A rental firm wants a small six-axis robot arm, and I'd like us to build it. Their customers load machines, spray parts and train people on it, a week here and a month there, and nobody is gentle with a hired machine. We plan 300 a year. It lifts 6 kg at 950 mm reach and repeats within 0.1 mm. The base has to swing at least 150° each way. The big joints need 150°/s and the wrist 300°/s. Keep it under 60 kg and IP54, with no cables outside to snag.

It goes on the firm's pedestals, which have a 400 x 350 mm top, four M12 bolts coming up from below on a 164 mm square, and two 8 mm dowels 256 mm apart. Some pedestals hang upside down from a gantry. Tools fit ISO 9409-1-40-4-M6. The control cabinet already exists: it runs on 220 V and its cable ends in a size 10B heavy-duty plug. If the power goes, the arm must stay where it is, and it must still know its position after weeks in store. Sooner or later someone will run it into the end of its swing at full speed, and that mustn't write off the expensive insides. Any repair has to be possible with the base still bolted down.

Aim for the middle of the market: price matters, but days out of hire matter more. We're an aluminium foundry with a machine shop. We can't cut gears, and there's no money for steel moulds.

# The design

### What hired use asks of the arm

The worst steady load is 6 kg held level at full stretch. The worst shock is an overrun at full speed. Between those come frequent transport, strange operators and repairs on site. So I want hollow links with the cables inside, covers that open without disturbing a joint, and a cheap piece that gives way at the base stop.

### Where the reach comes from

The shoulder axis stands 85 mm in front of the base axis and 300 mm up. The upper arm is 425 mm, the forearm axis passes 130 mm above the elbow axis, and the wrist centre lies 421 mm along it. At full stretch that gives 85 + 425 + √(421² + 130²) = 951 mm to the wrist centre. With 411 mm it would be 941, 9 mm short of the brief. The tool face is 95 mm further out.

The upper arm lies on one side of turret and elbow, so the forearm folds past it. A forked upper arm would be stiffer, but the elbow would have to fit between its cheeks.

I considered putting the elbow motor at the shoulder. It weighs 1.6 kg, so the move would save 1.6 x 9.81 x 0.425 = 6.7 Nm there. It would also need a belt over 425 mm centres inside the upper arm, where the cables run. The motor stays at the elbow.

### Shoulder torque decides the big drives

The payload puts 6 x 9.81 x 0.961 = 57 Nm on the shoulder (J2). With the arm's own weight I estimate 160 Nm. The forearm's last 10 mm cost 1.4 Nm of that: (6 + 5.8) x 9.81 x 0.0095 = 1.1 for payload, fork and wrist, and 0.3 for the longer tube. The elbow's size 25 strain-wave unit, rated at 87 Nm, is far too small there. An RV-20E class cycloidal reducer is rated at 167 Nm. Its 750 W motor could give 2.39 x 121 x 0.8 = 231 Nm, so the reducer is the limit. The base axis (J1) takes the same motor and reducer, so one set of spares serves both. Both reducers carry their link on their own main bearings.

The elbow (J3) needs about 59 Nm of its 87, from a 400 W motor at 100:1.

At 200°/s the shoulder motor turns at 200/6 x 121 = 4,033 rpm, below its 5,000 maximum but above its rated 3,000.

### Keeping the wrist slim

J4 turns the forearm through a hollow size 20 unit. Its 50:1 and a 30-to-48-tooth belt make 80:1, good for 17 Nm. With the wrist bent square, the payload at the tool face needs 6 x 9.81 x 0.095 = 5.6 Nm.

J5's motor lies across the fork's root and drives a flat size 17 unit by belt. Its 16 Nm holds 6 kg at 16/(6 x 9.81) = 0.27 m from the wrist centre, less a little for the wrist's own weight. J6's 5.4 Nm holds the load 92 mm off the tool axis.

The usual alternative for J6 is a motor in the forearm with bevel gears through the wrist. We can't cut gears, so a 100 W motor sits in the wrist body's tail. It ends 59 mm behind the wrist centre and turns inside a fork slot whose floor lies 106 mm behind that centre.

### Links the foundry can pour

Base, turret, upper arm, elbow, fork and wrist are sand castings in A356-T6 with 1° of draft, milled at the seats. At 300 a year wooden patterns pay and steel dies don't. Milling the upper arm from solid would start from a block of about 560 x 154 x 82 mm, or 19 kg, and a cutter couldn't reach the cavity between its two end openings. Its walls are 6 mm. At J2's peak of 412 Nm the 102 x 54 mm waist sees about 10 MPa in bending, so pouring and stiffness matter there more than strength.

Round pieces are turned: the forearm tube, motor flanges and pulleys from 6061, the tool flange and the wrist's trunnion from C45. Plates are laser-cut. Steel discs under the output screws of J1 to J3 keep the heads from crushing the castings.

### Cables across six joints

One jacketed cable 23 mm thick, bent on 7 diameters, would need a 161 mm radius. The base drum is only 154 mm high. So the conductors run as separate unjacketed bunches in a loose braided sleeve, which rolls on a radius of about 40 mm as J1 turns.

The J2 and J3 reducers have no cable bore. An outside hose would cross these joints easily but would snag. I carry 17 thin sets across each in a helical coil under a cast duct cover. The coil winds and unwinds round a 40 mm mandrel that stops it closing too far.

At J4 the harness passes a 17 mm bore and twists over 635 mm of free length: 195°/0.635 m = 307° a metre. At J5 two flat ribbons 1.3 mm thick wind like a clock spring.

### An overrun that bends a pin

A rigid stop at J1 would send the whole blow into the reducer, whose shock rating is 833 Nm. Instead a steel dog under the turret meets a 16 mm mild steel pin. Taking 330 MPa as its flow stress, the pin bends at 16³/6 x 330 = 225 Nm. The dog meets it 35 mm from its root, so that is 6.4 kN at the dog, or about 710 Nm on J1. A finger 3 mm longer would make it 800, only 4% under the rating. The 100 J of a full-speed overrun bend the pin about 25°, and the slot round it has room for 29°. The bent pin still overlaps the dog by 8 mm, and the turret stands near 182°, before the harness loop ends at 190°. The pin and its block unbolt from outside. A polyurethane sleeve on the pin takes slow touches.

J2, J3 and J5 run into polyurethane buffers. J4 and J6 have only the controller's limits. Whether the buffers survive a full-speed overrun, and J4's harness one past 195°, must be worked out before release.

### Grease, dust and lost position

Covers close on 0.5 mm rubber gaskets squeezed to 0.4. Face seals close the turret gap and the ducts, and a lip seal runs on the forearm. J1 to J3 have grease nipples under their caps and drains to the outside.

Every motor has a spring-applied brake and a multi-turn encoder. Two 3.6 V cells, each behind its own diode, keep the turn counts, so one can be changed while the other holds them.

### Building and repairing it

Each of J1 to J3 is built as a cartridge of motor, flange and reducer. The turret goes onto the base with J1's cartridge in it, then the upper arm follows. Wrist, fork and forearm are built on the bench and enter the elbow from the front. The harness is five plug-in pieces, which go in before the duct covers and caps.

Five motors come out through a cover. J2's and J3's take their brakes with them, so the tool must come off and both elbow and forearm be slung before either is drawn. That warning is printed on each of the two caps. For J1's, the arm is slung by eyes in two M10 threads on the elbow, the harness is parted, sixteen screws are undone through the battery window, and the arm lifts off. The base stays bolted down.

### Check against the brief

- **Payload, 6 kg:** to be tested. Holding takes an estimated 160 of 167 Nm at J2 with the load's centre at the tool face. A centre 7/(6 x 9.81) = 0.12 m further out would use up the rest, and little is left for continuous fast work at full stretch. If the weighed links bring it above 167, J2 needs a larger reducer.
- **Reach, 950 mm:** met, with 951 mm at the wrist centre. The tool face reaches 1,046.
- **Base swing:** met, ±170°.
- **Speed:** met on motor speed, with 200°/s at the big joints and 370°/s at the wrist, whose required 300°/s takes 300/6 x 80 = 4,000 rpm. Full-load cycles are to be tested.
- **Repeatability:** to be tested. There are no encoders on the outputs.
- **Mass:** met by adding up the pieces, which gives about 53 kg. That is under 60, and the first arm is to be weighed.
- **IP54:** to be tested. It won't stop solvent mist from igniting, so for such spraying the arm needs an explosion-protected, air-purged version, still to be worked out.
- **No outside cables:** met above the base connector.
- **Pedestal:** met. The base takes 329 x 293 mm and the given bolts and dowels, upright or hanging.
- **Tool face and cabinet plug:** met for the tool face, with four M6 on a 40 mm circle. The connector is a size 10B too, but we must ask how the cabinet's plug is wired.
- **Power loss:** all six axes have brakes. J2's must hold about 160/121 = 1.3 Nm at the motor, to be tested. The cells feed the encoders from inside the arm; weeks in store are to be tested too.
- **Crash at the base:** to be tested. 710 against 833 Nm leaves 15% in hand, and a strong batch of pin steel could use it up. The dog's two round dowels may also share the blow unevenly, so each must be worked out to carry it alone. Each steel batch must be bend-tested, and the pins of a strong one turned thinner until they give way at the same 225 Nm. They then bend no further than the drawn one. The 100 J also leave out the motor: still pushing with 412 Nm, it leaves only 710 - 412 = 298 Nm to stop the arm. That would take 100/298 = 0.34 rad, or 19° of swing, which is past the end of the harness loop and bends the pin far beyond its 29°. J1's drive must be made to cut out at its limit, before the dog meets the pin.
- **Repair with the base bolted down:** missed for J1's reducer, whose output screws are reached only from under the base. Its seat must become a separate piece with a flange under the harness loop, screwed down from above once the loop is drawn out. The base must grow taller to make room for it. All six motors, the harness and the J1 stop pin can be changed with the base in place, though those of J1, J2 and J3 need a hoist. From a hanging base the arm comes off downward, and a cradle for that is still to be designed.
- **Price and days out of hire:** not costed, and repairs not timed. Both are due before release.
- **Training people:** not shown to be safe. The arm has no force limit, so fencing and slow teaching need a risk assessment to ISO 10218 first.

The model below still lacks two changes. Next:

1. Before release: J1's separate seat in a taller base.
2. Before any hire for solvent spraying: the purged arm.

design.py (build123d, millimetres) builds the pieces and their assembly, and ends with product, the parts list, where each made piece names the folder of its shop programs. Its other words: bodies: what moves as one, the first standing still; joins: how the copies of a body hold; joints: a tree, each at 0 in the pose drawn; couples: gears, screws, belts and cables; cables: drawn only; order: each copy with the way it comes from, and how far; show: about six seconds of the product at work; stands: false if it is held, hung or bolted down; mounted: what a wall, door or bench holds; in_place: wound, tied or threaded where it sits; yearly: how many are made in a year; spec: the ratings, loads, sizes and flows of such a product; drives: what moves each axis; tools: tool points with their payload; unit: two parts of one bought reducer or screw. Part 1 of 5:

FILE: design.py
"""A six-axis industrial arm with 950 reach and 6 kg payload."""
import functools
import math
from collections import namedtuple

from build123d import *


# ---------------------------------------------------------------- axes and pose
# Each link is drawn with y across the arm, z up and x toward the rear.
SHOULDER_X, SHOULDER_Z = -85, 300
UPPER_ARM, ELBOW_RISE, FOREARM, FLANGE_X = 425, 130, 421, -95
TURN, LEAN, PITCH = 8.4, 30.1, 16.2  # turret on the base; upper arm back from upright; forearm above level

# ---------------------------------------------------------------- shop sizes
DRAFT = 1
SLOPE = math.tan(math.radians(DRAFT))
FIT, MILLED_FIT = 0.04, 0.16  # off a pilot's diameter, in a bored and in a milled seat
PRESS, BEARING_PRESS, RUBBER_PRESS = 0.08, 0.02, 0.6  # on an acetal bush; on a bearing ring; on a grommet
BEARING_SLIP, BARB = 0.02, 0.5  # round a floating bearing; a plug's catch
MARK_W = 3  # each joint has a pair of notches, which a key of this width lines up at zero
LEAD_IN = 0.5  # chamfer at each seat
REAM_STOCK = 0.2
GASKET, GASKET_GAP, LIP_PRESS = 0.5, 0.4, 0.8  # as cut; as squeezed; a face seal's preload
CORD, CORD_W, CORD_DEPTH = 1.5, 2, 1.2  # an O-ring and its groove: 20% squeeze, 74% fill
THREAD_PITCH = {3: 0.5, 4: 0.7, 5: 0.8, 6: 1, 8: 1.25, 10: 1.5, 12: 1.75}
CLEARANCE = {3: 3.4, 4: 4.5, 5: 5.5, 6: 6.6, 8: 9, 10: 11}
HEAD = {3: (5.5, 2.5), 4: (7, 3), 5: (8.5, 4), 6: (10, 5), 8: (13, 6), 10: (16, 8)}  # ISO 4762: diameter, key

# ---------------------------------------------------------------- bought drives
# Servo: frame, pilot, bolt circle, screws; shaft; where flange, stator, brake and encoder end.
Servo = namedtuple("Servo", "watts side pilot pilot_l circle screw screws shaft reach key tip flange stator brake length can grams")
SERVO_750 = Servo(750, 80, 70, 3, 90, 6, 4, 19, 35, 6, 6, 9, 76, 108, 130, 60, 2900)
SERVO_400 = Servo(400, 60, 50, 3, 70, 5, 4, 14, 30, 5, 5, 7, 68, 98, 119, 52, 1600)
SERVO_100 = Servo(100, 40, 30, 2.5, 46, 4, 2, 8, 25, 0, 3, 5, 50, 78, 96, 36, 650)
SHAFT_FLAT, SOCKET_H, SOCKET_Y, PLUG_NOSE, FLAT_PLUG_H = 0.5, 2, 6, 5, 7

# Latched plugs on the motors, and the colour of their cores.
Plug = namedtuple("Plug", "long wide high finish")
POWER, ENCODER = Plug(26, 16, 13, "orange rubber"), Plug(18, 12, 11, "blue rubber")
# In-line pairs: their opening in a bracket, and how far socket and plug reach from it. Those in the ducts serve four motors each.
# The wrist's are compact: each plug passes the J4 sleeve beside the other sets, and neither kind enters the other's socket
Pair = namedtuple("Pair", "wide high back end")
POWER_PAIR, ENCODER_PAIR, DUCT_POWER_PAIR, DUCT_ENCODER_PAIR = Pair(11, 13, 18, 20), Pair(12, 12, 18, 20), Pair(11, 20, 12, 14), Pair(10, 20, 12, 14)
IN_LINE_FRONT, BRACKET_T, BRACKET_POST, POST_FLATS, POST_STUD = 6, 2, 20, 7, 6

# Reducer: case flange and its screws; body and rear spigot; output and its screws; flexspline cup.
Reducer = namedtuple("Reducer", "flange thick circle count screw body rear rear_l length proud output out_circle out_count out_screw out_depth cup grams")
RV_20 = Reducer(145, 20, 135, 16, 6, 124, 124, 10, 55, 4, 105, 72, 6, 10, 20, 0, 4700)
WAVE_25 = Reducer(107, 10, 96, 10, 5, 86, 80, 3, 46, 3, 73, 42, 8, 8, 13, 62, 1500)
WAVE_20 = Reducer(90, 14, 62, 8, 4, 70, 52, 6, 32, 4, 68, 82, 12, 3, 8, 50, 1150)
WAVE_17 = Reducer(79, 7, 71, 8, 4, 63, 46, 3, 25, 2, 50, 26, 8, 3, 6, 42, 550)
WAVE_14 = Reducer(55, 8, 49, 6, 3, 55, 0, 0, 25, 2, 42, 18, 6, 3, 6.5, 35, 350)
RV_RACE, RV_PINION_END, HOLLOW_BORE, HOLLOW_SHAFT = (98, 114, 10), 30, 21, 28
# The dowel that clocks each output to its link: diameter, radius and angle. Half of it stands in each.
OUTPUT_DOWELS = {RV_20: (8, 36, 120), WAVE_25: (6, 30, 90), WAVE_17: (4, 19, 0), WAVE_14: (3, 15, 0)}
DOWEL_PRESS, DOWEL_LAND = 0.02, 0.25  # it is a diamond pin: its shank's oversize, and its lands' width as a share of its diameter
OUTPUT_PILOTS, PILOT_L = {WAVE_17: 12, WAVE_14: 7}, 4  # the two flat units centre their link in the output's bore
KEEPER, KEEPER_GRIP, KEEPER_DEPTH = 3, 10.5, 7  # two screws that hold each of J1 to J3 on its motor flange without the case screws
DISC_T, CARRIER_DISC_D, J3_DISC_D = 4, 89, 58  # steel pressure discs under the output screws
RV_RATIO, J3_RATIO, J4_RATIO, J5_RATIO, J6_RATIO = 121, 100, 50, 80, 80

# Motor flange between a servo and its reducer: thickness, spigot, grease room and inlet.
Adapter = namedtuple("Adapter", "servo reducer thick spigot length room room_depth ports seal")
LARGE = Adapter(SERVO_750, RV_20, 14, 116, 24, 110, 12, 96, 40)
SMALL = Adapter(SERVO_400, WAVE_25, 18, 84, 24, 77, 8, 71, 26)
FACE_CORD, FACE_GROOVE, EXTENSION_L = 2, 1.6, 100

# Belts: HTD 3M, 6 wide
BELT_PITCH, BELT_W, BELT_BACK, PITCH_LINE, GROOVE_D, GROOVE_DEPTH = 3, 6, 1.2, 0.38, 2, 1.25
MOTOR_TEETH, J4_TEETH, J4_CENTRES, J5_CENTRES = 30, 48, 47.2, 135
PULLEY_FACE, PULLEY_RIM, PULLEY_HUB = 8, 1, 6

# ---------------------------------------------------------------- base
FOOT_L, FOOT_W, FOOT_T, FOOT_R = 280, 260, 13, 30
DRUM_R, DRUM_TOP, DRUM_WALL = 129, 154, 7
BOX_END, BOX_HALF, BOX_TOP = 189, 88, 123
PEDESTAL_R, PEDESTAL_TOP, PEDESTAL_UNDER, FLOOR_Z = 60, 41, 20, 10
ANCHOR_SQUARE, ANCHOR_BOSS, DOWEL_SPAN = 164, 28, 256  # the foot's corners are plain: it is bolted from below
RIM_R, RIM_Z, WIPER_R, WIPER_DEPTH = 118, 132, 123, 4
PANEL_X, PANEL_Z, PANEL_W, PANEL_H, PANEL_T = 144, 68, 82, 104, 4  # connector plate on the box's far side
WINDOW_W, WINDOW_H = 56, 88
SERVICE_Y, SERVICE_HALF, J1_MARK_X = 133, 52, -45  # a pad on the drum's far side for stop, battery lid and grease drain
LID_Z, LID_W, LID_H, LID_WINDOW, DRAIN_Z, DRAIN_Y = 78, 100, 78, (76, 56), 28.5, 12
BOARD_W, BOARD_H, BOARD_T, BOARD_POST, BOARD_PLUG = 52, 72, 1.6, 10, 29
# J1's stop: the window in the drum, the block that closes it, and the pin with its buffer
STOP_Z, STOP_WINDOW, STOP_FLANGE, STOP_T, STOP_SPIGOT, STOP_SCREWS, STOP_SEAL_W = 135.5, (52, 24), (98, 34), 18, 6, 76, 5
STOP_BOSS, STOP_H = (56, 26), 28  # the boss that holds the pin
PIN_D, PIN_PRESS, PIN_ROOT, PIN_TIP, PIN_ROOM, PIN_NECK, PIN_BUFFER_D, PIN_BUFFER_L = 16, 0.05, 13, 102, (40, 18), 12, 22, 14
DOG_ANGLE, DOG_H, DOG_BACK, DOG_TIP, DOG_HALF = -90, 32, 95, 112, 5  # and its dog
# The harness loop in the drum: its radius, the heights of its two runs, its length in degrees at J1 = 0, and its sleeve
LOOP_R, LOOP_LOW, LOOP_HIGH, LOOP_SWEEP, BRAID_D, BRAID_SHIFT = 89, 24.5, 104.5, 95, 23, 3
CLAMP_ANGLE, CLAMP_Z, CLAMP_RUN, EARTH_ANGLE, EARTH_Z = -22.5, 16, 15, 35, 30
TROUGH_START, TROUGH_END, TROUGH_HALF, TROUGH_H, GUIDE_T = -40, -215, 13, 12, 2.5

# ---------------------------------------------------------------- turret
SKIRT_R, SKIRT_Z, SKIRT_TOP, SKIRT_EDGE, SKIRT_LOWER_EDGE, COLUMN_FOOT = 139, 156, 175, 9, 6, 14
COLUMN_R, COLUMN_WALL, ROOF_SLOPE, ROOF_CROWN, ROOF_EDGE = 83, 6, 26, 450, 16
BARREL_R, BARREL_NEAR, BARREL_FAR = 78, -88, 86
BOSS_END, BOSS_HALF, BOSS_TOP = 117, 30, 245
HUB_R, J1_Z, J2_Y = 75, 93, 52  # the hub under the skirt, and the two reducers' flange faces
SKIRT_HOLE_R = 106
KEY_HOLE_ANGLE = 60  # a second hole in the skirt, behind the column, lets a key down to the base's clip
PORT_W, PORT_L, PORT_R, RISER_Y, GROMMET_T, GROMMET_Z = 24, 42, 10.5, 8, 8, 157
HOSE_D, FITTING_L, UNION_D, UNION_L, UNION_RUN = 4, 12, 9, 26, 7.5  # J1's grease hose
# J2's forward and backward buffers on a saddle behind the column: x, z and the way that each faces
BUFFER_SEATS, BUFFER_Y, BUFFER_D, BUFFER_H, BUFFER_FLOOR, SADDLE_STOCK = [(-81, 168, 134.5), (20, 221, 100)], 114, 36, 22, 4, 3
J2_MARK = 135

# Caps: radius, height, edge, circle and first angle of the four screws.
Cap = namedtuple("Cap", "r high edge circle start")
SHOULDER_CAP, ELBOW_CAP = Cap(75, 27, 9, 137, 45), Cap(58, 43, 12, 102, 68)
CAP_WALL, CAP_EAR, CAP_NOTCH, NOTCH_W, LUG_WALL = 4, 8, 16, 10, 5

# ---------------------------------------------------------------- upper arm
ROOT_R, TOP_R, WAIST_ARC, ARM_EDGE = 77, 58, 1450, 12
ARM_NEAR, ARM_FAR, ARM_WALL, ARM_RIBS = 88, 142, 6, (170, 290)  # thickness and ribs
ROOT_FLOOR, TOP_FLOOR, TOP_BOSS_R, J2_DRAIN_Y, J3_DRAIN_Y = 120, 104, 54, 113.5, 97
# Where the leg's buffer meets a hollow anvil on the front flank, behind the elbow's neck
J3_STOP, ANVIL_TILT, ANVIL_HALF, ANVIL_WALL = -82.7, 10, 18, 8
PAD_R, PAD_Y, PAD_OPENING, PAD_SEAL_D, PAD_SEAL_DEPTH = 56, 146, 90, 98, 3

# Cable ducts across J2 and J3 on the far side
DUCT_SPAN, DUCT_R, DUCT_HEAD_R, DUCT_OPENING, DUCT_Y, DUCT_PLATE_T, DUCT_H = 116, 28, 58, 84, 148, 6, 67
DUCT_EAR_R, DUCT_EAR_OUT, DUCT_EAR_T, MANDREL_R, MANDREL_END = 6.5, 4.5, 6, 20, 21
TURRET_LEG_ANGLE, ELBOW_LEG_ANGLE = -57, 127.5  # from the rear, round each joint
LEG_D, LEG_BORE, LEG_BUFFER_Y, LEG_BUFFER_L, LEG_BUFFER_T = 44, 26, 95, 50, 9  # the elbow's leg carries J3's buffer
LEG_DOWEL, DUCT_GROMMET_BORE, DUCT_GROMMET_L, DUCT_CLIP_BORE, DUCT_RUN, DUCT_AIM = 4, 22, 12, 17, 12, 20
# Each coil as drawn; the arm's two clips, by their circle and their angles in the hubs; the standoffs under the clips.
COIL_R, ARM_CLIP_R, ROOT_CLIP_ANGLE, TOP_CLIP_ANGLE = 39.5, 38, 235, -10
DUCT_POST, ROOT_POST, BRIDGE_POST, BRIDGE_T = 40, 30, 45, 6

# ---------------------------------------------------------------- elbow housing
HOUSE_HALF, HOUSE_EDGE, HOUSE_WALL, HOUSE_REAR = 57, 20, 5.5, 66
COLLAR_R, COLLAR_X, CONE_X, CONE_L = 55, -137, -126, 21
NECK_FRONT, NECK_KNEE, NECK_REAR, NECK_TOP_REAR, NECK_HALF = -92, 28, 54, 62, 46
ELBOW_R, ELBOW_HALF, J3_Y = 60, 62, 44
REAR_H, REAR_PROUD, REAR_BOSS_R, REAR_BOSS_H, REAR_EAR, REAR_SCREWS = 13, 1.5, 38, 26, 5, 91
J4_X, BULKHEAD_T, J4_POST, J4_BELT_X, PLATE_T, SLOT_PLAY = -94, 9, 25, -73, 4, 3
SEAL_D, SEAL_W, J3_SOCKETS = 100, 7, 113
LEDGE_X, LEDGE_Z, LEDGE_HALF, IN_LINE_Z = 34, 44, 24, 11  # under the roof, for the wrist harness's plugs; from the J4 axis
J4_COIL_R, WRIST_WAY_BORE, ELBOW_RUN = 40, 14, 9  # that harness's coil round the plugs, its clip and grommet
EYE_XS, EYE_BOSS, EYE_Y = (-20, 30), 24, 76  # two threads for M10 swivel lifting eyes on the far flank

# ---------------------------------------------------------------- forearm and wrist, from the wrist centre
TUBE_D = 80
TUBE_BORE, TUBE_END, TUBE_SPIGOT, TUBE_SPIGOT_L, TUBE_WAY = 64, 8, 64, 3, 28
SLEEVE_D, SLEEVE_BORE, SLEEVE_END, SLEEVE_FLANGE, SLEEVE_RIM = 20, 17, 28, 67, 2
FORK_R, FORK_HIGH, FORK_HALF, FORK_GAP, FORK_WALL, FORK_INSIDE = 50, 42, 48, 38.5, 5, 35.5
SLOT_END, COVER_END, FORK_END, FORK_ROOT, FORK_KNEE, FORK_TAPER = 107, 197, 210, 43, 140, 3
COVER_H, COVER_WALL, COVER_KNEE, COVER_EAR = 15, 3, 145, 3.5
COVER_RELIEF_GAP = 1  # the cover's two front lugs are milled back this far from the J5 reducer's flange
BULGE_R, BULGE_HALF, BULGE_H, BULGE_KNEE, BULGE_SLOPE, BULGE_FOOT = 33, 23, 32, 137, 31, 3
J5_BELT_Y, BEARING_BORE, BEARING_D, BEARING_W, TRUNNION_SPIGOT, TRUNNION_WAY = -64, 50, 65, 7, 32, 24
FINGER_END, FINGER_HALF, J5_STOP_R, J5_STOP_ANGLE, J5_STOP_D, J5_SPACER_D, J5_STOP_H = 37.5, 8, 38.5, 17.4, 16, 8, 7
# J6's two ribbons: thickness, and width and lower edge of each above the trunnion; the spiral's outer radius, start and sweep
RIBBON_T, RIBBONS, SPIRAL_R, SPIRAL_START, SPIRAL_SWEEP = 1.3, ((8.9, 4.9), (6, 15.6)), 25.5, -66, 850
REEL_R, REEL_BORE, REEL_SPIGOT, REEL_LIP, REEL_EAR, DECK_R, DECK_T, SLIT_W = 13.5, 18, 6, 3.5, 2, 26, 1, 1.2
FORK_GROMMET_D, FORK_BRACKET_X, FORK_BRACKET_L, FORK_BRACKET_HALF, FORK_PLUG_H = 32, 100, 14, 17.75, 15
WRIST_R, WRIST_HALF, WRIST_HIGH, WRIST_FRONT, TAIL_HIGH, TAIL_END, TAIL_T = 48, 37, 40, -47, 33, 63, 2
WRIST_LAND, WRIST_NEAR, WRIST_FAR, WRIST_ROOM = -25, -23.5, 32, 24  # inside faces
NOSE_T, NOSE_D, NOSE_END = 10, 60, -70
NOSE_SPIGOT, NOSE_WALL, NOSE_SEAL_W = 58, 10, 12
# ISO 9409-1-40-4-M6 tool flange
TOOL_D, TOOL_CIRCLE, TOOL_RECESS, TOOL_T, TOOL_NECK, TOOL_NECK_W, TOOL_BODY, TOOL_FLOOR = 50, 40, 25, 7, 32, 4, 48, 6

CUT = Mode.SUBTRACT


# ================================================================ modelling helpers
def along_y(x=0, z=0):
    return Plane((x, 0, z), x_dir=(1, 0, 0), z_dir=(0, 1, 0))


def along_x(z=0):
    return Plane((0, 0, z), x_dir=(0, 1, 0), z_dir=(1, 0, 0))


def side(y):
    """The plane of a side view, x to the right and z up, facing the near side."""
    return Plane.XZ.offset(-y)


def flipped(plane):
    return Plane(plane.origin, x_dir=plane.x_dir, z_dir=-plane.z_dir)


def moved(plane, at, angle=0):
    """The same plane, with its origin at this spot and its x turned."""
    return Plane(plane.location * Pos(*at) * Rot(0, 0, angle))


def polar(r, degrees):
    return r * math.cos(math.radians(degrees)), r * math.sin(math.radians(degrees))


def circle_of(count, d, start=None):
    """A bolt circle; unless a start is given, its holes straddle the x axis."""
    return [polar(d / 2, (180 / count if start is None else start) + 360 * k / count) for k in range(count)]


def corners_of(w, h, r=0, at=(0, 0)):
    return [(at[0] + a * w / 2, at[1] + b * h / 2, r)[:3 if r else 2] for a, b in ((1, 1), (-1, 1), (-1, -1), (1, -1))]


def mirrored(half):
    """An outline from its half above the x axis."""
    return half + [(c[0], -c[1], *c[2:]) for c in half[::-1] if c[1]]


def outline(corners, plane=Plane.XY):
    """A face from its corners; a third number rounds that corner, or chamfers it if negative."""
    spots, ends, edges = [Vector(*c[:2]) for c in corners], [], []
    for k, corner in enumerate(corners):
        p, r = spots[k], corner[2] if len(corner) > 2 else 0
        a, b = (spots[k - 1] - p).normalized(), (spots[(k + 1) % len(spots)] - p).normalized()
        half = math.acos(max(-1, a.dot(b))) / 2
        back = r / math.tan(half) if r > 0 else -r
        ends.append((p + a * back, p + b * back))
        if r > 0:
            edges.append(Edge.make_three_point_arc(ends[-1][0], p + (a + b).normalized() * (r / math.sin(half) - r), ends[-1][1]))
        elif r < 0:
            edges.append(Edge.make_line(*ends[-1]))
    edges += [Edge.make_line(a[1], b[0]) for a, b in zip(ends, ends[1:] + ends[:1]) if (a[1] - b[0]).length > 1e-6]
    face = Face(Wire(edges))
    return plane * (face if face.normal_at().Z > 0 else -face)


def spin(profile, plane=Plane.XY, mode=Mode.ADD):
    """Revolves a profile of (radius, height) about the plane's normal."""
    revolve(outline(profile, Plane(plane.origin, x_dir=plane.x_dir, z_dir=-plane.y_dir)), Axis(plane.origin, plane.z_dir), mode=mode)


def sector(profile, start, end, mode=Mode.ADD):
    """Revolves a profile of (radius, height) about z, between two angles."""
    revolve(Rot(0, 0, min(start, end)) * outline(profile, Plane.XZ), Axis.Z, abs(end - start), mode=mode)


def spun(profile, plane=Plane.XY):
    with BuildPart() as body:
        spin(profile, plane)
    return body.part


def ring(bore, d, start, end):
    return [(bore / 2, start), (d / 2, start), (d / 2, end), (bore / 2, end)]


def rods(d, start, end, plane=Plane.XY, at=((0, 0),), mode=Mode.ADD, taper=0):
    with BuildSketch(plane.offset(start)) as sketch:
        with Locations(*at):
            Circle(d / 2)
    extrude(sketch.sketch, end - start, mode=mode, taper=taper)


def prism(corners, start, end, plane=Plane.XY, mode=Mode.ADD, taper=0):
    extrude(outline(corners, plane.offset(start)), end - start, mode=mode, taper=taper)


def drafted(face, half, edge=0):
    """A body that stands out by half to both sides of its parting face, with draft and rounded edges."""
    with BuildPart() as body:
        extrude(face, half, taper=DRAFT)
        if edge:
            fillet(body.faces().sort_by(Axis(face.center(), face.normal_at()))[-1].edges(), edge)
        mirror(about=Plane(face))
    return body.part


def blend(builder, shape, r):
    """Adds a shape to a casting, with a fillet where the two meet."""
    before = builder.part
    add(shape)
    fillet(new_edges(before, shape, combined=builder.part), r)


def keyhole(r, half, end, corner=0, knee=None):
    """A hub of radius r that runs out into a bar along x, which narrows behind its knee."""
    bar = [(knee, half, 150), (end, half - (end - knee) * math.tan(math.radians(FORK_TAPER)), corner)] if knee else [(end, half, corner)]
    with BuildSketch() as sketch:
        Circle(r)
        add(outline(mirrored([(0, half)] + bar)))
        fillet([v for v in sketch.vertices() if abs(v.X - math.sqrt(r * r - half * half)) < 1e-3], r / 2)
    return sketch.face()


def crowned(half, high, r):
    """The corners of a rounded box section whose top and bottom fall away from a parting at its middle."""
    return mirrored([(half, high - half * SLOPE, r), (0, high), (-half, high - half * SLOPE, r)])


# Machined features. Their plane is the mouth, and its normal points out of the work.
Holes = namedtuple("Holes", "plane at d depth kind drilled")
Seat = namedtuple("Seat", "plane steps")  # steps: diameter, depth from the mouth, and whether it is a fit
Groove = namedtuple("Groove", "plane bore")  # in a face, for an O-ring of this bore
Mark = namedtuple("Mark", "plane depth length")  # a zero notch, which runs out along x


def drilled(plane, at, d, depth, kind="through"):
    """kind: through, blind, flat, ream or ream through."""
    return Holes(plane, at, d, depth, kind, depth + 1 if kind == "ream" else depth)


def tapped(plane, at, m, depth, through=False):
    return Holes(plane, at, m, depth, "tap", depth if through else depth + math.ceil(3 * THREAD_PITCH[m]))


def rim_mark(plane, r, angle, depth=5, length=5):
    """A zero notch in a round edge; r is its inner end."""
    return Mark(moved(plane, polar(r + MARK_W / 2, angle), angle), depth, length)


def core_size(holes):
    """What is drilled ahead of the tap or reamer."""
    if holes.kind == "tap":
        return round(holes.d - THREAD_PITCH[holes.d] + 0.01, 1)
    return holes.d - REAM_STOCK if holes.kind.startswith("ream") else holes.d


def machine(*features):
    for f in features:
        if isinstance(f, Seat):
            profile, top = [(0, 0)], 0
            for d, depth, fit in f.steps:
                profile += [(d / 2 + LEAD_IN, top), (d / 2, top - LEAD_IN)] if fit else [(d / 2, top)]
                profile.append((d / 2, top := -depth))
            spin(profile + [(0, top)], f.plane, CUT)
        elif isinstance(f, Groove):
            spin(ring(f.bore + CORD - CORD_W, f.bore + CORD + CORD_W, -CORD_DEPTH, 0), f.plane, CUT)
        elif isinstance(f, Mark):
            with BuildSketch(moved(f.plane, (f.length / 2, 0))) as notch:
                SlotCenterToCenter(f.length, MARK_W)
            extrude(notch.sketch, -f.depth, mode=CUT)
        else:
            rods(f.d, -f.depth, 0, f.plane, f.at, CUT)
            if f.drilled > f.depth:
                rods(core_size(f), -f.drilled, -f.depth, f.plane, f.at, CUT)


def over(holes, lift=0):
    """The places of the screws in these holes, their heads bearing so far above the mouth."""
    return [holes.plane.location * Pos(*spot, lift) for spot in holes.at]


# ================================================================ frames
J1_SEAT = Plane((0, 0, J1_Z), x_dir=(0, -1, 0), z_dir=(0, 0, -1))  # each reducer's z points to its output
J2_AXIS = along_y(SHOULDER_X, SHOULDER_Z)
J2_SEAT = J2_AXIS.offset(J2_Y)
J3_SEAT = moved(along_y().offset(J3_Y), (0, 0), -J3_SOCKETS)
J4_AXIS = along_x(ELBOW_RISE)
J4_SEAT = flipped(J4_AXIS.offset(J4_X))
J5_SEAT = along_y().offset(-FORK_HALF - WAVE_17.thick)
J6_SEAT = flipped(along_x().offset(WRIST_FRONT))
J4_MOTOR = flipped(along_x(ELBOW_RISE - J4_CENTRES).offset(J4_X + BULKHEAD_T + J4_POST + PLATE_T))
J5_MOTOR = moved(side(-FORK_HALF), (J5_CENTRES, 0))
J6_MOTOR = J6_SEAT.offset(-NOSE_WALL)
TURRET_LEG, ELBOW_LEG = (Plane((axis.origin.X + polar(DUCT_SPAN, angle)[0], 0, axis.origin.Z + polar(DUCT_SPAN, angle)[1]),
                               x_dir=(-polar(1, angle)[0], 0, -polar(1, angle)[1]), z_dir=(0, 1, 0))
                         for axis, angle in ((J2_AXIS, TURRET_LEG_ANGLE), (along_y(), ELBOW_LEG_ANGLE)))  # each leg's x points to its joint


# ================================================================ standard parts
@functools.cache
def make_screw(m, length):
    """ISO 4762 socket cap screw."""
    d, key = HEAD[m]
    with BuildPart() as screw:
        spin([(0, -length), (m / 2, -length, -m / 10), (m / 2, 0), (d / 2, 0), (d / 2, m, -m / 10), (0, m)])
        prism(circle_of(6, key / math.cos(math.radians(30))), 0.45 * m, m, mode=CUT)
    return screw.part


@functools.cache
def make_button_screw(m, length):
    """ISO 7380 button head screw."""
    with BuildPart() as screw:
        spin([(0, -length), (m / 2, -length, -m / 10), (m / 2, 0), (0.95 * m, 0), (0.95 * m, 0.2 * m), (0.45 * m, 0.55 * m), (0, 0.55 * m)])
        prism(circle_of(6, 0.74 * m), 0.2 * m, m, mode=CUT)
    return screw.part


@functools.cache
def make_set_screw(m, length):
    """ISO 4026 set screw."""
    with BuildPart() as screw:
        spin([(0, -length), (m / 2, -length, -m / 8), (m / 2, 0), (0, 0)])
        prism(circle_of(6, 0.58 * m), -0.4 * length, 0, mode=CUT)
    return screw.part


def make_nut(m, flats, high):
    """ISO 4032 hexagon nut."""
    with BuildPart() as nut:
        prism(circle_of(6, flats / math.cos(math.radians(30)), 0), 0, high)
        rods(m, 0, high, mode=CUT)
    return nut.part


def make_dowel(d, length):
    """ISO 2338 dowel pin."""
    with BuildPart() as pin:
        spin([(0, 0), (d / 2, 0, -d / 10), (d / 2, length, -d / 10), (0, length)])
    return pin.part


def make_diamond_pin(d):
    """Its head points to -z, and bears only on two lands, which face along y. Its round shank starts a lead-in above z = 0."""
    head, shank, land = (d - FIT) / 2, (d + DOWEL_PRESS) / 2, DOWEL_LAND * d / 2
    shoulder = math.sqrt(head ** 2 - land ** 2)
    with BuildPart() as pin:
        spin([(0, -d), (head, -d, -d / 10), (head, LEAD_IN), (shank, LEAD_IN), (shank, d, -d / 10), (0, d)])
        for way in (1, -1):
            prism([(way * x, y) for x, y in mirrored([(0.8 * head, 0), (land, shoulder), (land, d), (d, d)])], -d, LEAD_IN, mode=CUT)
    return pin.part


def make_standoff(m, length, flats=POST_FLATS, stud=POST_STUD):
    with BuildPart() as post:
        prism(circle_of(6, flats / math.cos(math.radians(30))), 0, length)
        rods(m, -stud, 0)
        rods(m, length - 2.5 * m, length, mode=CUT)
    return post.part


def make_o_ring(bore, cord):
    with BuildPart() as o_ring:
        Torus((bore + cord) / 2, cord / 2)
    return o_ring.part


def make_ring(bore, d, length):
    """A bearing ring, washer, union or rubber sleeve."""
    with BuildPart() as sleeve:
        spin(ring(bore, d, 0, length))
    return sleeve.part


def make_lip_seal():
    """Slim radial shaft seal, 90 x 100 x 7."""
    shaft, case = WAVE_20.flange / 2, SEAL_D / 2
    with BuildPart() as seal:
        spin([(shaft + 1, 0), (case, 0), (case, SEAL_W), (case - 1.5, SEAL_W), (case - 1.5, 1.5), (shaft + 2.5, 1.5), (shaft + 2.5, 6),
              (shaft, 6), (shaft, 4.5)])
    return seal.part


def make_face_seal(bore, d, gap):
    """Its lip is drawn free, so it reaches past the gap by its preload."""
    r, lip, high = bore / 2, d / 2, gap + LIP_PRESS
    with BuildPart() as seal:
        spin([(r, 0), (lip, 0), (lip, gap / 2), (lip - 1.5, gap / 2 + 0.5), (lip, high), (lip - 1.5, high), (r, gap / 2)])
    return seal.part


CLIP_T, CLIP_REACH = 2, 7


def make_clip(bore, high):
    """Rubber-lined P-clip: its screw is at the origin, and the harness runs along x at this height."""
    centre = bore / 2 + CLIP_REACH
    with BuildPart() as clip:
        prism([(-5, 0), (centre, 0), (centre, high), (centre - CLIP_T, high), (centre - CLIP_T, CLIP_T), (-5, CLIP_T)], -5, 5, along_x())
        rods(bore + 3, -5, 5, along_x(), [(centre, high)])
        rods(bore, -5, 5, along_x(), [(centre, high)], CUT)
        rods(CLEARANCE[4], 0, CLIP_T, mode=CUT)
    return clip.part


def make_hose_fitting():
    """Straight push-in fitting, M6, for a 4 mm hose."""
    with BuildPart() as fitting:
        prism(circle_of(6, 8 / math.cos(math.radians(30))), 0, FITTING_L)
        rods(6, -6, 0)
        rods(HOSE_D, 2, FITTING_L, mode=CUT)
        rods(2.5, -6, 2, mode=CUT)
    return fitting.part


def nipple(z):
    """The profile of a DIN 71412 A grease nipple that stands at this height."""
    return [(0.8, z), (4, z), (4, z + 3), (2.3, z + 4.5), (2.3, z + 7), (3.25, z + 8.5), (3.25, z + 10), (1.5, z + 12), (0.8, z + 12)]


def make_grease_extension():
    """Brings a reducer's grease inlet out past its motor, to a nipple under the cap."""
    with BuildPart() as extension:
        prism(circle_of(6, 8 / math.cos(math.radians(30))), 0, EXTENSION_L)
        rods(6, -6, 0)
        rods(2.5, -6, EXTENSION_L, mode=CUT)
        spin(nipple(EXTENSION_L))
    return extension.part


def make_hose_union():
    with BuildPart() as union:
        spin(ring(HOSE_D, UNION_D, -UNION_L / 2, UNION_L / 2))
        spin(nipple(UNION_L / 2))
    return union.part


def make_buffer():
    """Polyurethane buffer; its screw bears on a steel washer that is moulded into the floor."""
    bore = CLEARANCE[6] / 2
    with BuildPart() as buffer:
        spin([(bore, 0), (BUFFER_D / 2, 0), (BUFFER_D / 2, BUFFER_H, 2), (6, BUFFER_H), (6, BUFFER_FLOOR), (bore, BUFFER_FLOOR)])
    return buffer.part


def make_grommet(d, bore, high=GROMMET_T):
    """It is slit on one side, to go round finished cables"""
    with BuildPart() as grommet:
        spin(ring(bore, d + RUBBER_PRESS, 0, high))
    return grommet.part


def make_earth_lug():
    with BuildPart() as lug:
        extrude(keyhole(5, 2.5, 16), 1)
        rods(5, 9, 16, along_x(2.5))
        rods(CLEARANCE[4], 0, 1, mode=CUT)
    return lug.part


CONNECTOR_FLANGE, CONNECTOR_HOLES, CONNECTOR_CUTOUT, CONNECTOR_BACK = corners_of(43, 93, 4), corners_of(32, 83), (35, 73), 14


def make_connector():
    """Heavy-duty bulkhead connector, size 10B, with a latch at each end."""
    with BuildPart() as connector:
        prism(CONNECTOR_FLANGE, 0, 4)
        prism(corners_of(43, 73, 5), 4, 27)
        prism(corners_of(36, 66, 3), 16, 27, mode=CUT)
        prism(corners_of(33, 62, 2), -CONNECTOR_BACK, 24)
        rods(2.5, 18, 24, at=[(x, y) for x in (-10, 0, 10) for y in range(-25, 26, 10)], mode=CUT)
        for way in (1, -1):
            for x in (-23, 21.5):
                prism([(way * 18, 10, 3), (way * 36, 10, 3), (way * 36, 29, 2), (way * 24, 29, 2)], x, x + 1.5, along_x())
        rods(CLEARANCE[4], 0, 4, at=CONNECTOR_HOLES, mode=CUT)
    return connector.part


def make_connector_seal():
    with BuildPart() as seal:
        prism(CONNECTOR_FLANGE, -GASKET, 0)
        prism(corners_of(*CONNECTOR_CUTOUT, 3), -GASKET, 0, mode=CUT)
        rods(CLEARANCE[4], -GASKET, 0, at=CONNECTOR_HOLES, mode=CUT)
    return seal.part


# In-line pairs mate along z; the socket snaps into a bracket whose front face is z = 0.
def barb(at, start, end):
    """The profile of a catch on a wall; it holds with its start."""
    return [(at, start), (at + math.copysign(BARB, at), start), (at, end)]


def pair_openings(pairs):
    """Cuts a bracket's sketch for these sockets."""
    for p, at in pairs:
        with Locations(at):
            Rectangle(p.wide, p.high + 0.2, mode=CUT)


def make_in_line_socket(p):
    half = p.high / 2
    with BuildPart() as socket:
        prism(corners_of(p.wide - 0.2, p.high), -p.back, IN_LINE_FRONT)
        prism(corners_of(p.wide - 0.2, p.high + 3), -BRACKET_T - 1.5, -BRACKET_T)
        for wall in (half, -half):
            prism(barb(wall, 0, 2.5), -2, 2, along_x())
        prism(keyed(p.wide - 2.2, p.high - 2), IN_LINE_FRONT - 10, IN_LINE_FRONT, mode=CUT)
        prism(corners_of(p.high + 2, 1.5, at=(0, IN_LINE_FRONT - 2.25)), -1.6, 1.6, along_x(), CUT)
    return socket.part


def make_in_line_plug(p):
    half = p.high / 2 - 1
    with BuildPart() as plug:
        prism(keyed(p.wide - 2.2, p.high - 2), IN_LINE_FRONT - 10, p.end)
        for wall in (half, -half):
            prism(barb(wall, IN_LINE_FRONT - 1.5, IN_LINE_FRONT - 3), -1.5, 1.5, along_x())
    return plug.part


# ================================================================ servo motors
# The flange face is z = 0, the shaft points to +z, the sockets to +x.
def motor_holes(s):
    return circle_of(s.screws, s.circle, 45)


def motor_section(s):
    """The square frame, with a groove at each corner for the driver."""
    half, groove = s.side / 2, polar(s.circle / 2, 45)[0] - HEAD[s.screw][0] / 2 - 0.7
    return mirrored([(half, groove, 1), (groove, groove, s.screw - 1), (groove, half, 1), (-groove, half, 1),
                     (-groove, groove, s.screw - 1), (-half, groove, 1)])


def motor_races(s):
    """Where the rotor's two bearings start, their diameter and width."""
    wide = s.side / 8
    return (-wide - 2, -s.stator), s.shaft + s.side / 4, wide


def sockets(s):
    """The power and brake socket, and the encoder's: z out of the motor, x the way the cable leaves."""
    return {p: Plane((s.side / 2 + SOCKET_H, y, z), x_dir=(0, 0, 1), z_dir=(1, 0, 0))
            for p, y, z in ((POWER, -SOCKET_Y, -(s.stator + s.brake) / 2), (ENCODER, SOCKET_Y, -(s.brake + s.length) / 2))}


def keyed(w, h):
    """The section of a plug's nose, with one corner cut off."""
    return [(w / 2, h / 2, -2), *corners_of(w, h)[1:]]


def motor_socket(s, p, deep):
    """The socket's block, its keyed mouth, and the slot for the plug's latch."""
    prism(corners_of(p.long, p.wide, 1), -deep, 0, sockets(s)[p])
    prism(keyed(p.long - 4, p.wide - 3), -PLUG_NOSE, 0, sockets(s)[p], CUT)
    prism(corners_of(8, 2 * BARB + 0.2, at=(0, p.wide / 2)), -SOCKET_H, -1, sockets(s)[p], CUT)


def shaft_section(s, play=0):
    """A motor shaft with its key or flat."""
    with BuildSketch() as sketch:
        Circle((s.shaft + play) / 2)
        if s.key:
            with Locations((s.shaft / 2, 0)):
                Rectangle(0.8 * s.key + play, s.key)
        else:
            with Locations((s.shaft - SHAFT_FLAT, 0)):
                Rectangle(s.shaft, s.shaft, mode=CUT)
    return sketch.face()


def make_motor_housing(s):
    (front, rear), race, wide = motor_races(s)
    with BuildPart() as housing:
        prism(corners_of(s.side, s.side, s.side / 9), -s.flange, 0)
        prism(motor_section(s), -s.stator, -s.flange)
        spin([(0, 0), (s.pilot / 2 - FIT / 2, 0), (s.pilot / 2 - FIT / 2, s.pilot_l, -LEAD_IN), (0, s.pilot_l)])
        rods(s.shaft + 8, front, s.pilot_l, mode=CUT)
        rods(race, rear, front + wide, mode=CUT)
        rods(0.85 * s.side, rear + wide, front, mode=CUT)
        rods(CLEARANCE[s.screw], -s.flange, 0, at=motor_holes(s), mode=CUT)
    return housing.part


def make_motor_seal(s):
    """The oil seal in the motor's pilot, which keeps the reducer's grease from the brake."""
    shaft = s.shaft / 2
    with BuildPart() as seal:
        spin([(shaft + 1, -1.5), (shaft + 4, -1.5), (shaft + 4, 2.5), (shaft + 3, 2.5), (shaft + 3, -0.5), (shaft + 1.8, -0.5),
              (shaft + 1.2, 2), (shaft, 2), (shaft, 1.2)])
    return seal.part


def make_motor_stator(s):
    (front, rear), race, wide = motor_races(s)
    with BuildPart() as stator:
        spin(ring(s.side / 2 + 1, 0.85 * s.side, rear + wide + 2, front - 2))
    return stator.part


def make_motor_bearing(s):
    with BuildPart() as bearing:
        spin(ring(s.shaft + 0.06, motor_races(s)[1], 0, motor_races(s)[2]))
    return bearing.part


def make_motor_rotor(s):
    (front, rear), race, wide = motor_races(s)
    with BuildPart() as rotor:
        rods(s.shaft, 6 - s.length, 5)
        extrude(Pos(0, 0, 5) * shaft_section(s), s.reach - 5)
        rods(s.side / 2, rear + wide + 0.1, front - 0.1)  # magnets
        rods(0.7 * s.side, -s.stator - 7, -s.stator - 4)  # brake disc
        rods(0.6 * s.can, 6 - s.length, 7.5 - s.length)  # code disc
        rods(s.tip, s.reach - 2.5 * s.tip, s.reach, mode=CUT)
    return rotor.part


def make_motor_brake(s):
    with BuildPart() as brake:
        prism(motor_section(s), -s.brake, -s.stator)
        rods(s.shaft + 2, -s.brake, -s.stator, mode=CUT)
        rods(0.7 * s.side + 2, -s.stator - 7.3, -s.stator - 3.7, mode=CUT)
        motor_socket(s, POWER, PLUG_NOSE + 1)
    return brake.part


def make_motor_encoder(s):
    with BuildPart() as encoder:
        spin([(0, -s.length), (s.can / 2, -s.length, 2), (s.can / 2, -s.brake), (0, -s.brake)])
        motor_socket(s, ENCODER, s.side / 2)
        rods(0.6 * s.can + 2, 4 - s.length, -s.brake, mode=CUT)
    return encoder.part


def make_plug(p, high):
    """Keyed right-angle motor plug with a latch. J6's motor takes flat ones."""
    wall = p.wide / 2
    with BuildPart() as plug:
        prism(corners_of(p.long, p.wide, 2), 0, high)
        prism(keyed(p.long - 4, p.wide - 3), -PLUG_NOSE, 0)
        rods(min(high - 1, 7), p.long / 2, p.long / 2 + 2, along_x(high / 2))
        prism([(wall, high), (wall + 2, high), (wall + 2, -1.9), (wall + 0.3, -1.9), (wall - BARB, -1), (wall + 0.8, -1),
               (wall + 0.8, high - 2), (wall, high - 2)], -3, 3, along_x())
    return plug.part


# ================================================================ reducers
# The case flange's motor side is z = 0 and the output points to +z.
def case_holes(g):
    return circle_of(g.count, g.circle)


def keeper_holes(g):
    return circle_of(2, g.circle, 0)


def pilot_profile(g):
    """The spigot that enters an output's bore, from the face that lies on the output."""
    r = (OUTPUT_PILOTS[g] - FIT) / 2
    return [(0, -PILOT_L), (r, -PILOT_L, -LEAD_IN), (r, 0)]


def output_holes(g):
    return circle_of(g.out_count, g.out_circle)


def dowel_hole(g, face):
    """For the output's dowel, in the link that lies on this face."""
    d, r, angle = OUTPUT_DOWELS[g]
    return drilled(flipped(face), [polar(r, -angle)], d, d + 0.5, "ream")


def tap_output(g):
    d, r, angle = OUTPUT_DOWELS[g]
    rods(g.out_screw, g.length - g.out_depth, g.length, at=output_holes(g), mode=CUT)
    rods(d, g.length - d - 0.5, g.length, at=[polar(r, angle)], mode=CUT)


RV_RACES, RV_DISCS, RV_DISC_T = (-6, 34), (9, 19), 9
RV_CRANKS, RV_POSTS = circle_of(2, 64, 0), circle_of(2, 68, 90)


def make_rv_case():
    g, (bore, d, wide) = RV_20, RV_RACE
    with BuildPart() as case:
        spin([(54, -g.rear_l), (g.rear / 2 - FIT / 2, -g.rear_l, -LEAD_IN), (g.rear / 2 - FIT / 2, 0), (g.flange / 2, 0),
              (g.flange / 2, g.thick), (g.body / 2, g.thick), (g.body / 2, g.length - g.proud, -1),
              (g.output / 2 + 0.1, g.length - g.proud), (g.output / 2 + 0.1, RV_RACES[1] + wide), (54, RV_RACES[1] + wide)])
        for z in RV_RACES:
            rods(d, z, z + wide, mode=CUT)
        rods(CLEARANCE[g.screw], 0, g.thick, at=case_holes(g), mode=CUT)
        rods(KEEPER, 0, KEEPER_DEPTH, at=keeper_holes(g), mode=CUT)
    return case.part


def make_rv_carrier():
    g, (bore, d, wide) = RV_20, RV_RACE
    race, shoulder = bore / 2 - 0.03, RV_RACES[1] + wide + 0.05
    with BuildPart() as carrier:
        spin([(15.5, -9), (52, -9), (52, RV_RACES[0] - 0.05), (race, RV_RACES[0] - 0.05), (race, RV_DISCS[0] - 1), (15.5, RV_DISCS[0] - 1)])
        spin([(10, RV_DISCS[1] + 10), (race, RV_DISCS[1] + 10), (race, shoulder), (g.output / 2 - FIT / 2, shoulder),
              (g.output / 2 - FIT / 2, g.length, -LEAD_IN), (10, g.length)])
        rods(22, RV_DISCS[0] - 1, RV_DISCS[1] + 10, at=RV_CRANKS + RV_POSTS)
        tap_output(g)
    return carrier.part


def make_rv_disc():
    with BuildPart() as disc:
        spin(ring(33, 107, 0, RV_DISC_T))
        rods(22, 0, RV_DISC_T, at=RV_CRANKS, mode=CUT)
        rods(26, 0, RV_DISC_T, at=RV_POSTS, mode=CUT)
    return disc.part


def make_rv_input_gear():
    tip = LARGE.servo.reach - LARGE.length
    with BuildPart() as gear:
        spin([(0, -18), (15, -18), (15, tip + 4, -1), (9, tip + 4), (9, RV_PINION_END, -1), (0, RV_PINION_END)])
        extrude(Pos(0, 0, tip) * shaft_section(LARGE.servo, FIT), -LARGE.servo.reach, mode=CUT)
        rods(CLEARANCE[LARGE.servo.tip], tip, RV_PINION_END, mode=CUT)
    return gear.part


def rollers(g):
    """The section of a unit's crossed rollers: a square that stands on its corner."""
    r, z, half = g.output / 2 + 0.05, g.length - g.proud - g.cup / 10, g.cup / 20
    return lambda play: [(r + half + play, z), (r, z + half + play), (r - half - play, z), (r, z - half - play)]


def make_rollers(g):
    with BuildPart() as bearing:
        spin(rollers(g)(0))
    return bearing.part


J6_CASE_GROOVE = Groove(flipped(Plane.XY), WAVE_14.cup + 3)


def make_circular_spline(g):
    front, race = g.length - g.proud, g.length - g.proud - g.cup / 5
    with BuildPart() as case:
        rods(g.body - FIT, 0, front)
        rods(g.flange - FIT, 0, g.thick)
        if g.rear:
            rods(g.rear - FIT, -g.rear_l, 0)
        rods(g.cup + 1, 0 if g is WAVE_17 else -g.rear_l, front, mode=CUT)
        rods(SERVO_100.shaft + 0.06, -g.rear_l, front, mode=CUT)
        rods(g.output + 0.2, race - 0.5, front, mode=CUT)
        spin(rollers(g)(0), mode=CUT)
        rods(g.screw if g is WAVE_14 else CLEARANCE[g.screw], 0, g.thick, at=case_holes(g), mode=CUT)
        if g is WAVE_14:
            machine(J6_CASE_GROOVE)
        if g is WAVE_25:
            rods(KEEPER, 0, KEEPER_DEPTH, at=keeper_holes(g), mode=CUT)
    return case.part


def make_flexspline(g):
    race, floor, cup, hole = g.length - g.proud - g.cup / 5, g.length - g.out_depth - 0.5, g.cup / 2, OUTPUT_PILOTS.get(g, g.cup / 5) / 2
    with BuildPart() as flex:
        spin([(cup - 0.8, 0.5), (cup, 0.5), (cup, race), (g.output / 2 - FIT / 2, race), (g.output / 2 - FIT / 2, g.length, -LEAD_IN),
              (hole, g.length, -0.3), (hole, floor), (cup - 0.8, floor)])
        spin(rollers(g)(0.05), mode=CUT)
        tap_output(g)
    return flex.part

def make_wave_generator(g, s, motor_z):
    """With a hub for the shaft of the motor whose flange lies at motor_z."""
    tip = motor_z + s.reach
    with BuildPart() as wave:
        rods(g.cup - 1.8, 1, 1 + g.cup / 7)
        rods(1.8 * s.shaft, motor_z + 6, tip + s.tip - 1)
        extrude(Pos(0, 0, tip) * shaft_section(s, FIT), -s.reach, mode=CUT)
        rods(CLEARANCE[s.tip], tip, tip + s.reach, mode=CUT)
    return wave.part


J5_SHAFT_END = J5_BELT_Y - PULLEY_FACE / 2 - PULLEY_RIM - PULLEY_HUB - J5_SEAT.origin.Y


def make_j5_wave_generator():
    """With its own input shaft, and a shoulder on it that places the pulley."""
    with BuildPart() as wave:
        rods(WAVE_17.cup - 1.8, 1, 8)
        rods(SERVO_100.shaft, -WAVE_17.rear_l, 1)
        extrude(Pos(0, 0, J5_SHAFT_END) * shaft_section(SERVO_100), -J5_SHAFT_END - WAVE_17.rear_l)
        rods(SERVO_100.shaft + 3, J5_BELT_Y + PULLEY_FACE / 2 - J5_SEAT.origin.Y, -WAVE_17.rear_l - 0.5)
    return wave.part


# The hollow J4 unit is a hat type: the circular spline stands still, and the outer ring turns.
J4_SHAFT_END, J4_RING = J4_X - J4_BELT_X - PULLEY_FACE / 2, WAVE_20.length - WAVE_20.thick


def j4_rollers(play):
    r, z, half = WAVE_20.body / 2 - 2, J4_RING + 4.5, 2.5 + play
    return [(r + half, z), (r, z + half), (r - half, z), (r, z - half)]


def make_j4_rollers():
    with BuildPart() as bearing:
        spin(j4_rollers(0))
    return bearing.part


def make_j4_circular_spline():
    g, shaft = WAVE_20, HOLLOW_SHAFT / 2 + 0.03
    with BuildPart() as case:
        spin([(shaft, -g.rear_l), (g.rear / 2 - FIT / 2, -g.rear_l, -LEAD_IN), (g.rear / 2 - FIT / 2, 0), (g.body / 2, 0),
              (g.body / 2, J4_RING - 0.5), (g.body / 2 - 2.1, J4_RING - 0.5),
              (g.body / 2 - 2.1, g.length - 5.5), (g.cup / 2 + 0.5, g.length - 5.5), (g.cup / 2 + 0.5, 2), (shaft, 2)])
        spin(j4_rollers(0), mode=CUT)
        rods(g.screw, 0, 10, at=case_holes(g), mode=CUT)
    return case.part


def make_j4_flexspline():
    g, brim, top = WAVE_20, WAVE_20.length - 5, WAVE_20.length + WAVE_20.proud
    with BuildPart() as flex:
        spin([(g.cup / 2 - 0.8, 3), (g.cup / 2, 3), (g.cup / 2, brim), (g.body / 2 - 1.9, brim), (g.body / 2 - 1.9, J4_RING),
              (g.flange / 2, J4_RING), (g.flange / 2, g.length), (g.output / 2 - FIT / 2, g.length),
              (g.output / 2 - FIT / 2, top, -LEAD_IN), (SLEEVE_D / 2, top), (SLEEVE_D / 2, brim + 1), (g.cup / 2 - 0.8, brim + 1)])
        spin(j4_rollers(0.05), mode=CUT)
        rods(CLEARANCE[g.out_screw], J4_RING, g.length, at=output_holes(g), mode=CUT)
    return flex.part


def make_j4_wave_generator():
    with BuildPart() as wave:
        rods(HOLLOW_SHAFT, J4_SHAFT_END, WAVE_20.length - 5)
        rods(WAVE_20.cup - 1.8, 3, 12)
        rods(HOLLOW_BORE, J4_SHAFT_END, WAVE_20.length, mode=CUT)
        prism(corners_of(2, 12, at=(HOLLOW_SHAFT / 2 - SHAFT_FLAT + 1, 0)), J4_SHAFT_END, -WAVE_20.rear_l - 1, mode=CUT)
    return wave.part


# ================================================================ motor flanges, pulleys and plates
J3_CASE_GROOVE = Groove(Plane.XY, WAVE_25.rear + 4)


def adapter_profile(a):
    """An RV's long spigot is sealed in a rebate. J3's short one has the whole bore, and is sealed on the face round it."""
    g, spigot, seal = a.reducer, (a.spigot - (MILLED_FIT if a is LARGE else FIT)) / 2, a.reducer.rear / 2 + CORD_DEPTH
    mouth = [(seal, 0), (seal, -CORD_W), (g.rear / 2, -CORD_W, -0.3)] if a is LARGE else [(g.rear / 2, 0, -0.3)]
    return [(a.servo.pilot / 2, -a.length, -LEAD_IN), (spigot, -a.length, -1), (spigot, -a.thick), (g.flange / 2, -a.thick, -LEAD_IN),
            (g.flange / 2, 0, -LEAD_IN), *mouth, (g.rear / 2, -g.rear_l - 0.5), (a.room / 2, -g.rear_l - 0.5), (a.room / 2, -a.room_depth),
            (a.servo.pilot / 2, -a.room_depth)]


def adapter_keepers(a):
    """Counterbores and holes for the two keeper screws."""
    back, at = flipped(Plane.XY.offset(-a.thick)), keeper_holes(a.reducer)
    return drilled(back, at, 6, a.thick - KEEPER_GRIP, "flat"), drilled(back, at, CLEARANCE[KEEPER], a.thick)


def adapter_holes(a):
    """For the reducer's screws, the motor's screws and the grease inlet."""
    back, floor = flipped(Plane.XY.offset(-a.length)), a.length - a.room_depth
    return (drilled(flipped(Plane.XY.offset(-a.thick)), case_holes(a.reducer), CLEARANCE[a.reducer.screw], a.thick),
            tapped(back, motor_holes(a.servo), a.servo.screw, floor, True), tapped(back, [(0, a.ports / 2)], 6, floor, True))


def adapter_groove(a):
    """Seals the grease room against the motor's flange."""
    return Groove(flipped(Plane.XY.offset(-a.length)), a.servo.pilot + 4)


def make_motor_flange(a):
    with BuildPart() as flange:
        spin(adapter_profile(a))
        machine(*adapter_holes(a), *adapter_keepers(a), adapter_groove(a))
        if a is SMALL:
            machine(J3_CASE_GROOVE)
    return flange.part


def tip_radius(teeth):
    return teeth * BELT_PITCH / math.pi / 2 - PITCH_LINE


def pulley_profile(teeth, bore, hub):
    """The teeth are centred on z = 0; rim and hub lie toward -z."""
    tip, face = tip_radius(teeth), PULLEY_FACE / 2
    back = -face - PULLEY_RIM
    return [(bore / 2, back - PULLEY_HUB, -0.3), (hub / 2, back - PULLEY_HUB, -0.3), (hub / 2, back), (round(tip + 2), back),
            (round(tip + 2), -face), (tip, -face), (tip, face), (bore / 2, face, -0.3)]


def pulley_screw(bore, hub):
    return tapped(along_x(-PULLEY_FACE / 2 - PULLEY_RIM - PULLEY_HUB / 2).offset(hub / 2), [(0, 0)], 3, (hub - bore) / 2 + 0.5, True)


MOTOR_PULLEY, J4_PULLEY = (MOTOR_TEETH, SERVO_100.shaft, 18), (J4_TEETH, HOLLOW_SHAFT, 38)


def make_pulley(teeth, bore, hub):
    with BuildPart() as pulley:
        spin(pulley_profile(teeth, bore, hub))
        with BuildSketch(Plane.XY.offset(-PULLEY_FACE / 2)):
            with PolarLocations(tip_radius(teeth) - GROOVE_DEPTH + GROOVE_D, teeth):
                SlotOverall(2 * GROOVE_D, GROOVE_D)
        extrude(amount=PULLEY_FACE, mode=CUT)
        machine(pulley_screw(bore, hub))
    return pulley.part


def hull(r0, r1, span):
    """The outline round two circles on the x axis."""
    lean = math.degrees(math.acos((r0 - r1) / span))
    (ax, ay), (bx, by) = polar(r0, lean), polar(r1, lean)
    with BuildSketch() as sketch:
        with BuildLine():
            ThreePointArc((ax, ay), (-r0, 0), (ax, -ay))
            Line((ax, -ay), (span + bx, -by))
            ThreePointArc((span + bx, -by), (span + r1, 0), (span + bx, by))
            Line((span + bx, by), (ax, ay))
        make_face()
    return sketch.face()


def make_belt(teeth, span):
    """The belt's back, from the reducer's pulley at the origin to the motor's on x."""
    with BuildPart() as belt:
        extrude(hull(tip_radius(teeth) + BELT_BACK, tip_radius(MOTOR_TEETH) + BELT_BACK, span), BELT_W / 2, both=True)
        extrude(hull(tip_radius(teeth), tip_radius(MOTOR_TEETH), span), BELT_W / 2, both=True, mode=CUT)
    return belt.part


J4_POSTS = [polar(40, angle) for angle in (0, -45, -135, 180)]
J5_SLOTS = corners_of(20, 58)
PLATE_MOTOR_HOLES = tapped(Plane.XY.offset(PLATE_T), motor_holes(SERVO_100), SERVO_100.screw, PLATE_T, True)


def make_motor_plate(corners, slots, screw, slide):
    """It lies on the motor's flange, and slides at this angle in its slots to tension the belt."""
    with BuildPart() as plate:
        with BuildSketch():
            add(outline(corners))
            Circle(SERVO_100.pilot / 2 + 0.1, mode=CUT)
            with Locations(*slots):
                SlotOverall(CLEARANCE[screw] + SLOT_PLAY, CLEARANCE[screw], rotation=slide, mode=CUT)
        extrude(amount=PLATE_T)
        machine(PLATE_MOTOR_HOLES)
    return plate.part


def make_j4_motor_plate():
    right = [(23, 23, 4), (23, -4, 6), (47, -28, 8), (47, -J4_CENTRES - 9, 4), (30, -J4_CENTRES - 9, 4), (16, -24, 6)]
    return make_motor_plate(right + [(-x, y, r) for x, y, r in right[::-1]], [(x, -J4_CENTRES - z) for x, z in J4_POSTS], 5, 90)


def make_j5_motor_plate():
    return make_motor_plate(corners_of(46, 71, 5), J5_SLOTS, 4, 0)


def disc_face(g, d, opening):
    """A pressure disc spreads the output screws' full preload over the casting."""
    with BuildSketch() as sketch:
        Circle(d / 2)
        add(opening, mode=CUT)
        with Locations(*output_holes(g)):
            Circle(CLEARANCE[g.out_screw] / 2, mode=CUT)
    return sketch.face()


DUCT_CLIP_REACH = DUCT_CLIP_BORE / 2 + CLIP_REACH
ROOT_CLIP_AT, TOP_CLIP_AT = (polar(ARM_CLIP_R - DUCT_CLIP_REACH, angle) for angle in (ROOT_CLIP_ANGLE, TOP_CLIP_ANGLE))
DISC_CLIP_HOLE = tapped(Plane.XY.offset(DISC_T), [ROOT_CLIP_AT], 4, DISC_T, True)


def make_carrier_disc():
    """At J2 it carries a clip's standoff, and the harness leaves through its notch."""
    with BuildPart() as plate:
        extrude(disc_face(RV_20, CARRIER_DISC_D, outline(corners_of(40, 15, 5, (CARRIER_DISC_D / 2 + 7, 0)))), DISC_T)
        machine(DISC_CLIP_HOLE)
    return plate.part


def make_j3_disc():
    with BuildPart() as plate:
        extrude(disc_face(WAVE_25, J3_DISC_D, disc(6)), DISC_T)
    return plate.part


def make_gasket(seat):
    """Cut to the face that it seals."""
    with BuildPart() as gasket:
        extrude(seat, GASKET, dir=(0, 0, -1))
    return gasket.part


def seat_of(cover):
    return cover.faces().filter_by(Plane.XY).sort_by(Axis.Z)[0]


# ================================================================ base
# Each casting has a skin and a room; with stock they are the shapes that the foundry pours.
PANEL = along_y(PANEL_X, PANEL_Z).offset(BOX_HALF - 3.5)
PANEL_SCREWS = corners_of(PANEL_W - 14, PANEL_H - 28)
UNDERSIDE = flipped(Plane.XY)
J1_OUTPUT_Z = J1_Z - RV_20.length
PANEL_LAND = corners_of(PANEL_W + 10, PANEL_H + 8, 8, (2, -2))
J1_OUTPUT = Plane((0, 0, J1_OUTPUT_Z), x_dir=(0, -1, 0), z_dir=(0, 0, -1))
LID, STOP_SEAT, DRAIN = (along_y(0, z).offset(SERVICE_Y) for z in (LID_Z, STOP_Z, DRAIN_Z))
LID_SCREWS, CLAMP_REACH, FITTING_BOSS = corners_of(LID_W - 10, LID_H - 12), BRAID_D / 2 + CLIP_REACH, 16
BASE_SEAT = Seat(Plane.XY.offset(PEDESTAL_TOP),
                 [(RV_20.output, PEDESTAL_TOP - J1_OUTPUT_Z, True), (LARGE.seal, PEDESTAL_TOP - J1_OUTPUT_Z + FACE_GROOVE, False)])
BASE_RIM = Seat(Plane.XY.offset(DRUM_TOP), [(2 * WIPER_R, WIPER_DEPTH, True)])
BASE_CARRIER_HOLES = drilled(J1_OUTPUT.offset(J1_OUTPUT_Z - PEDESTAL_UNDER), output_holes(RV_20), CLEARANCE[RV_20.out_screw],
                             J1_OUTPUT_Z - PEDESTAL_UNDER)
BASE_LAND = Seat(UNDERSIDE.offset(2 - PEDESTAL_UNDER), [(CARRIER_DISC_D + 1, 2, False)])
BASE_CARRIER_DOWEL = dowel_hole(RV_20, J1_OUTPUT)
# Old grease leaves J1 under the carrier, and runs out through a rib to the far side
BASE_SUMP = drilled(Plane.XY.offset(J1_OUTPUT_Z - FACE_GROOVE), [(0, DRAIN_Y)], 8, 13.5, "flat")
BASE_DRAIN = tapped(DRAIN, [(0, 0)], 12, 15)._replace(drilled=SERVICE_Y - DRAIN_Y - 1)
BASE_ANCHORS = tapped(UNDERSIDE, corners_of(ANCHOR_SQUARE, ANCHOR_SQUARE), 12, 20)
BASE_DOWELS = drilled(UNDERSIDE, circle_of(2, DOWEL_SPAN, 0), 8, 9, "ream")
BASE_FITTINGS = [tapped(Plane.XY.offset(CLAMP_Z), [polar(LOOP_R + CLAMP_REACH, CLAMP_ANGLE)], 4, 7.5),
                 tapped(Plane.XY.offset(EARTH_Z), [polar(LOOP_R, EARTH_ANGLE)], 4, 10)]
BASE_PANEL_HOLES = tapped(PANEL, PANEL_SCREWS, 5, 9)
BASE_LID_HOLES = tapped(LID, LID_SCREWS, 4, 9)
BASE_STOP_HOLES = tapped(STOP_SEAT, circle_of(2, STOP_SCREWS, 0), 8, 14)
STOP_WALL = SERVICE_Y - RIM_R + 4  # at the ends of the window
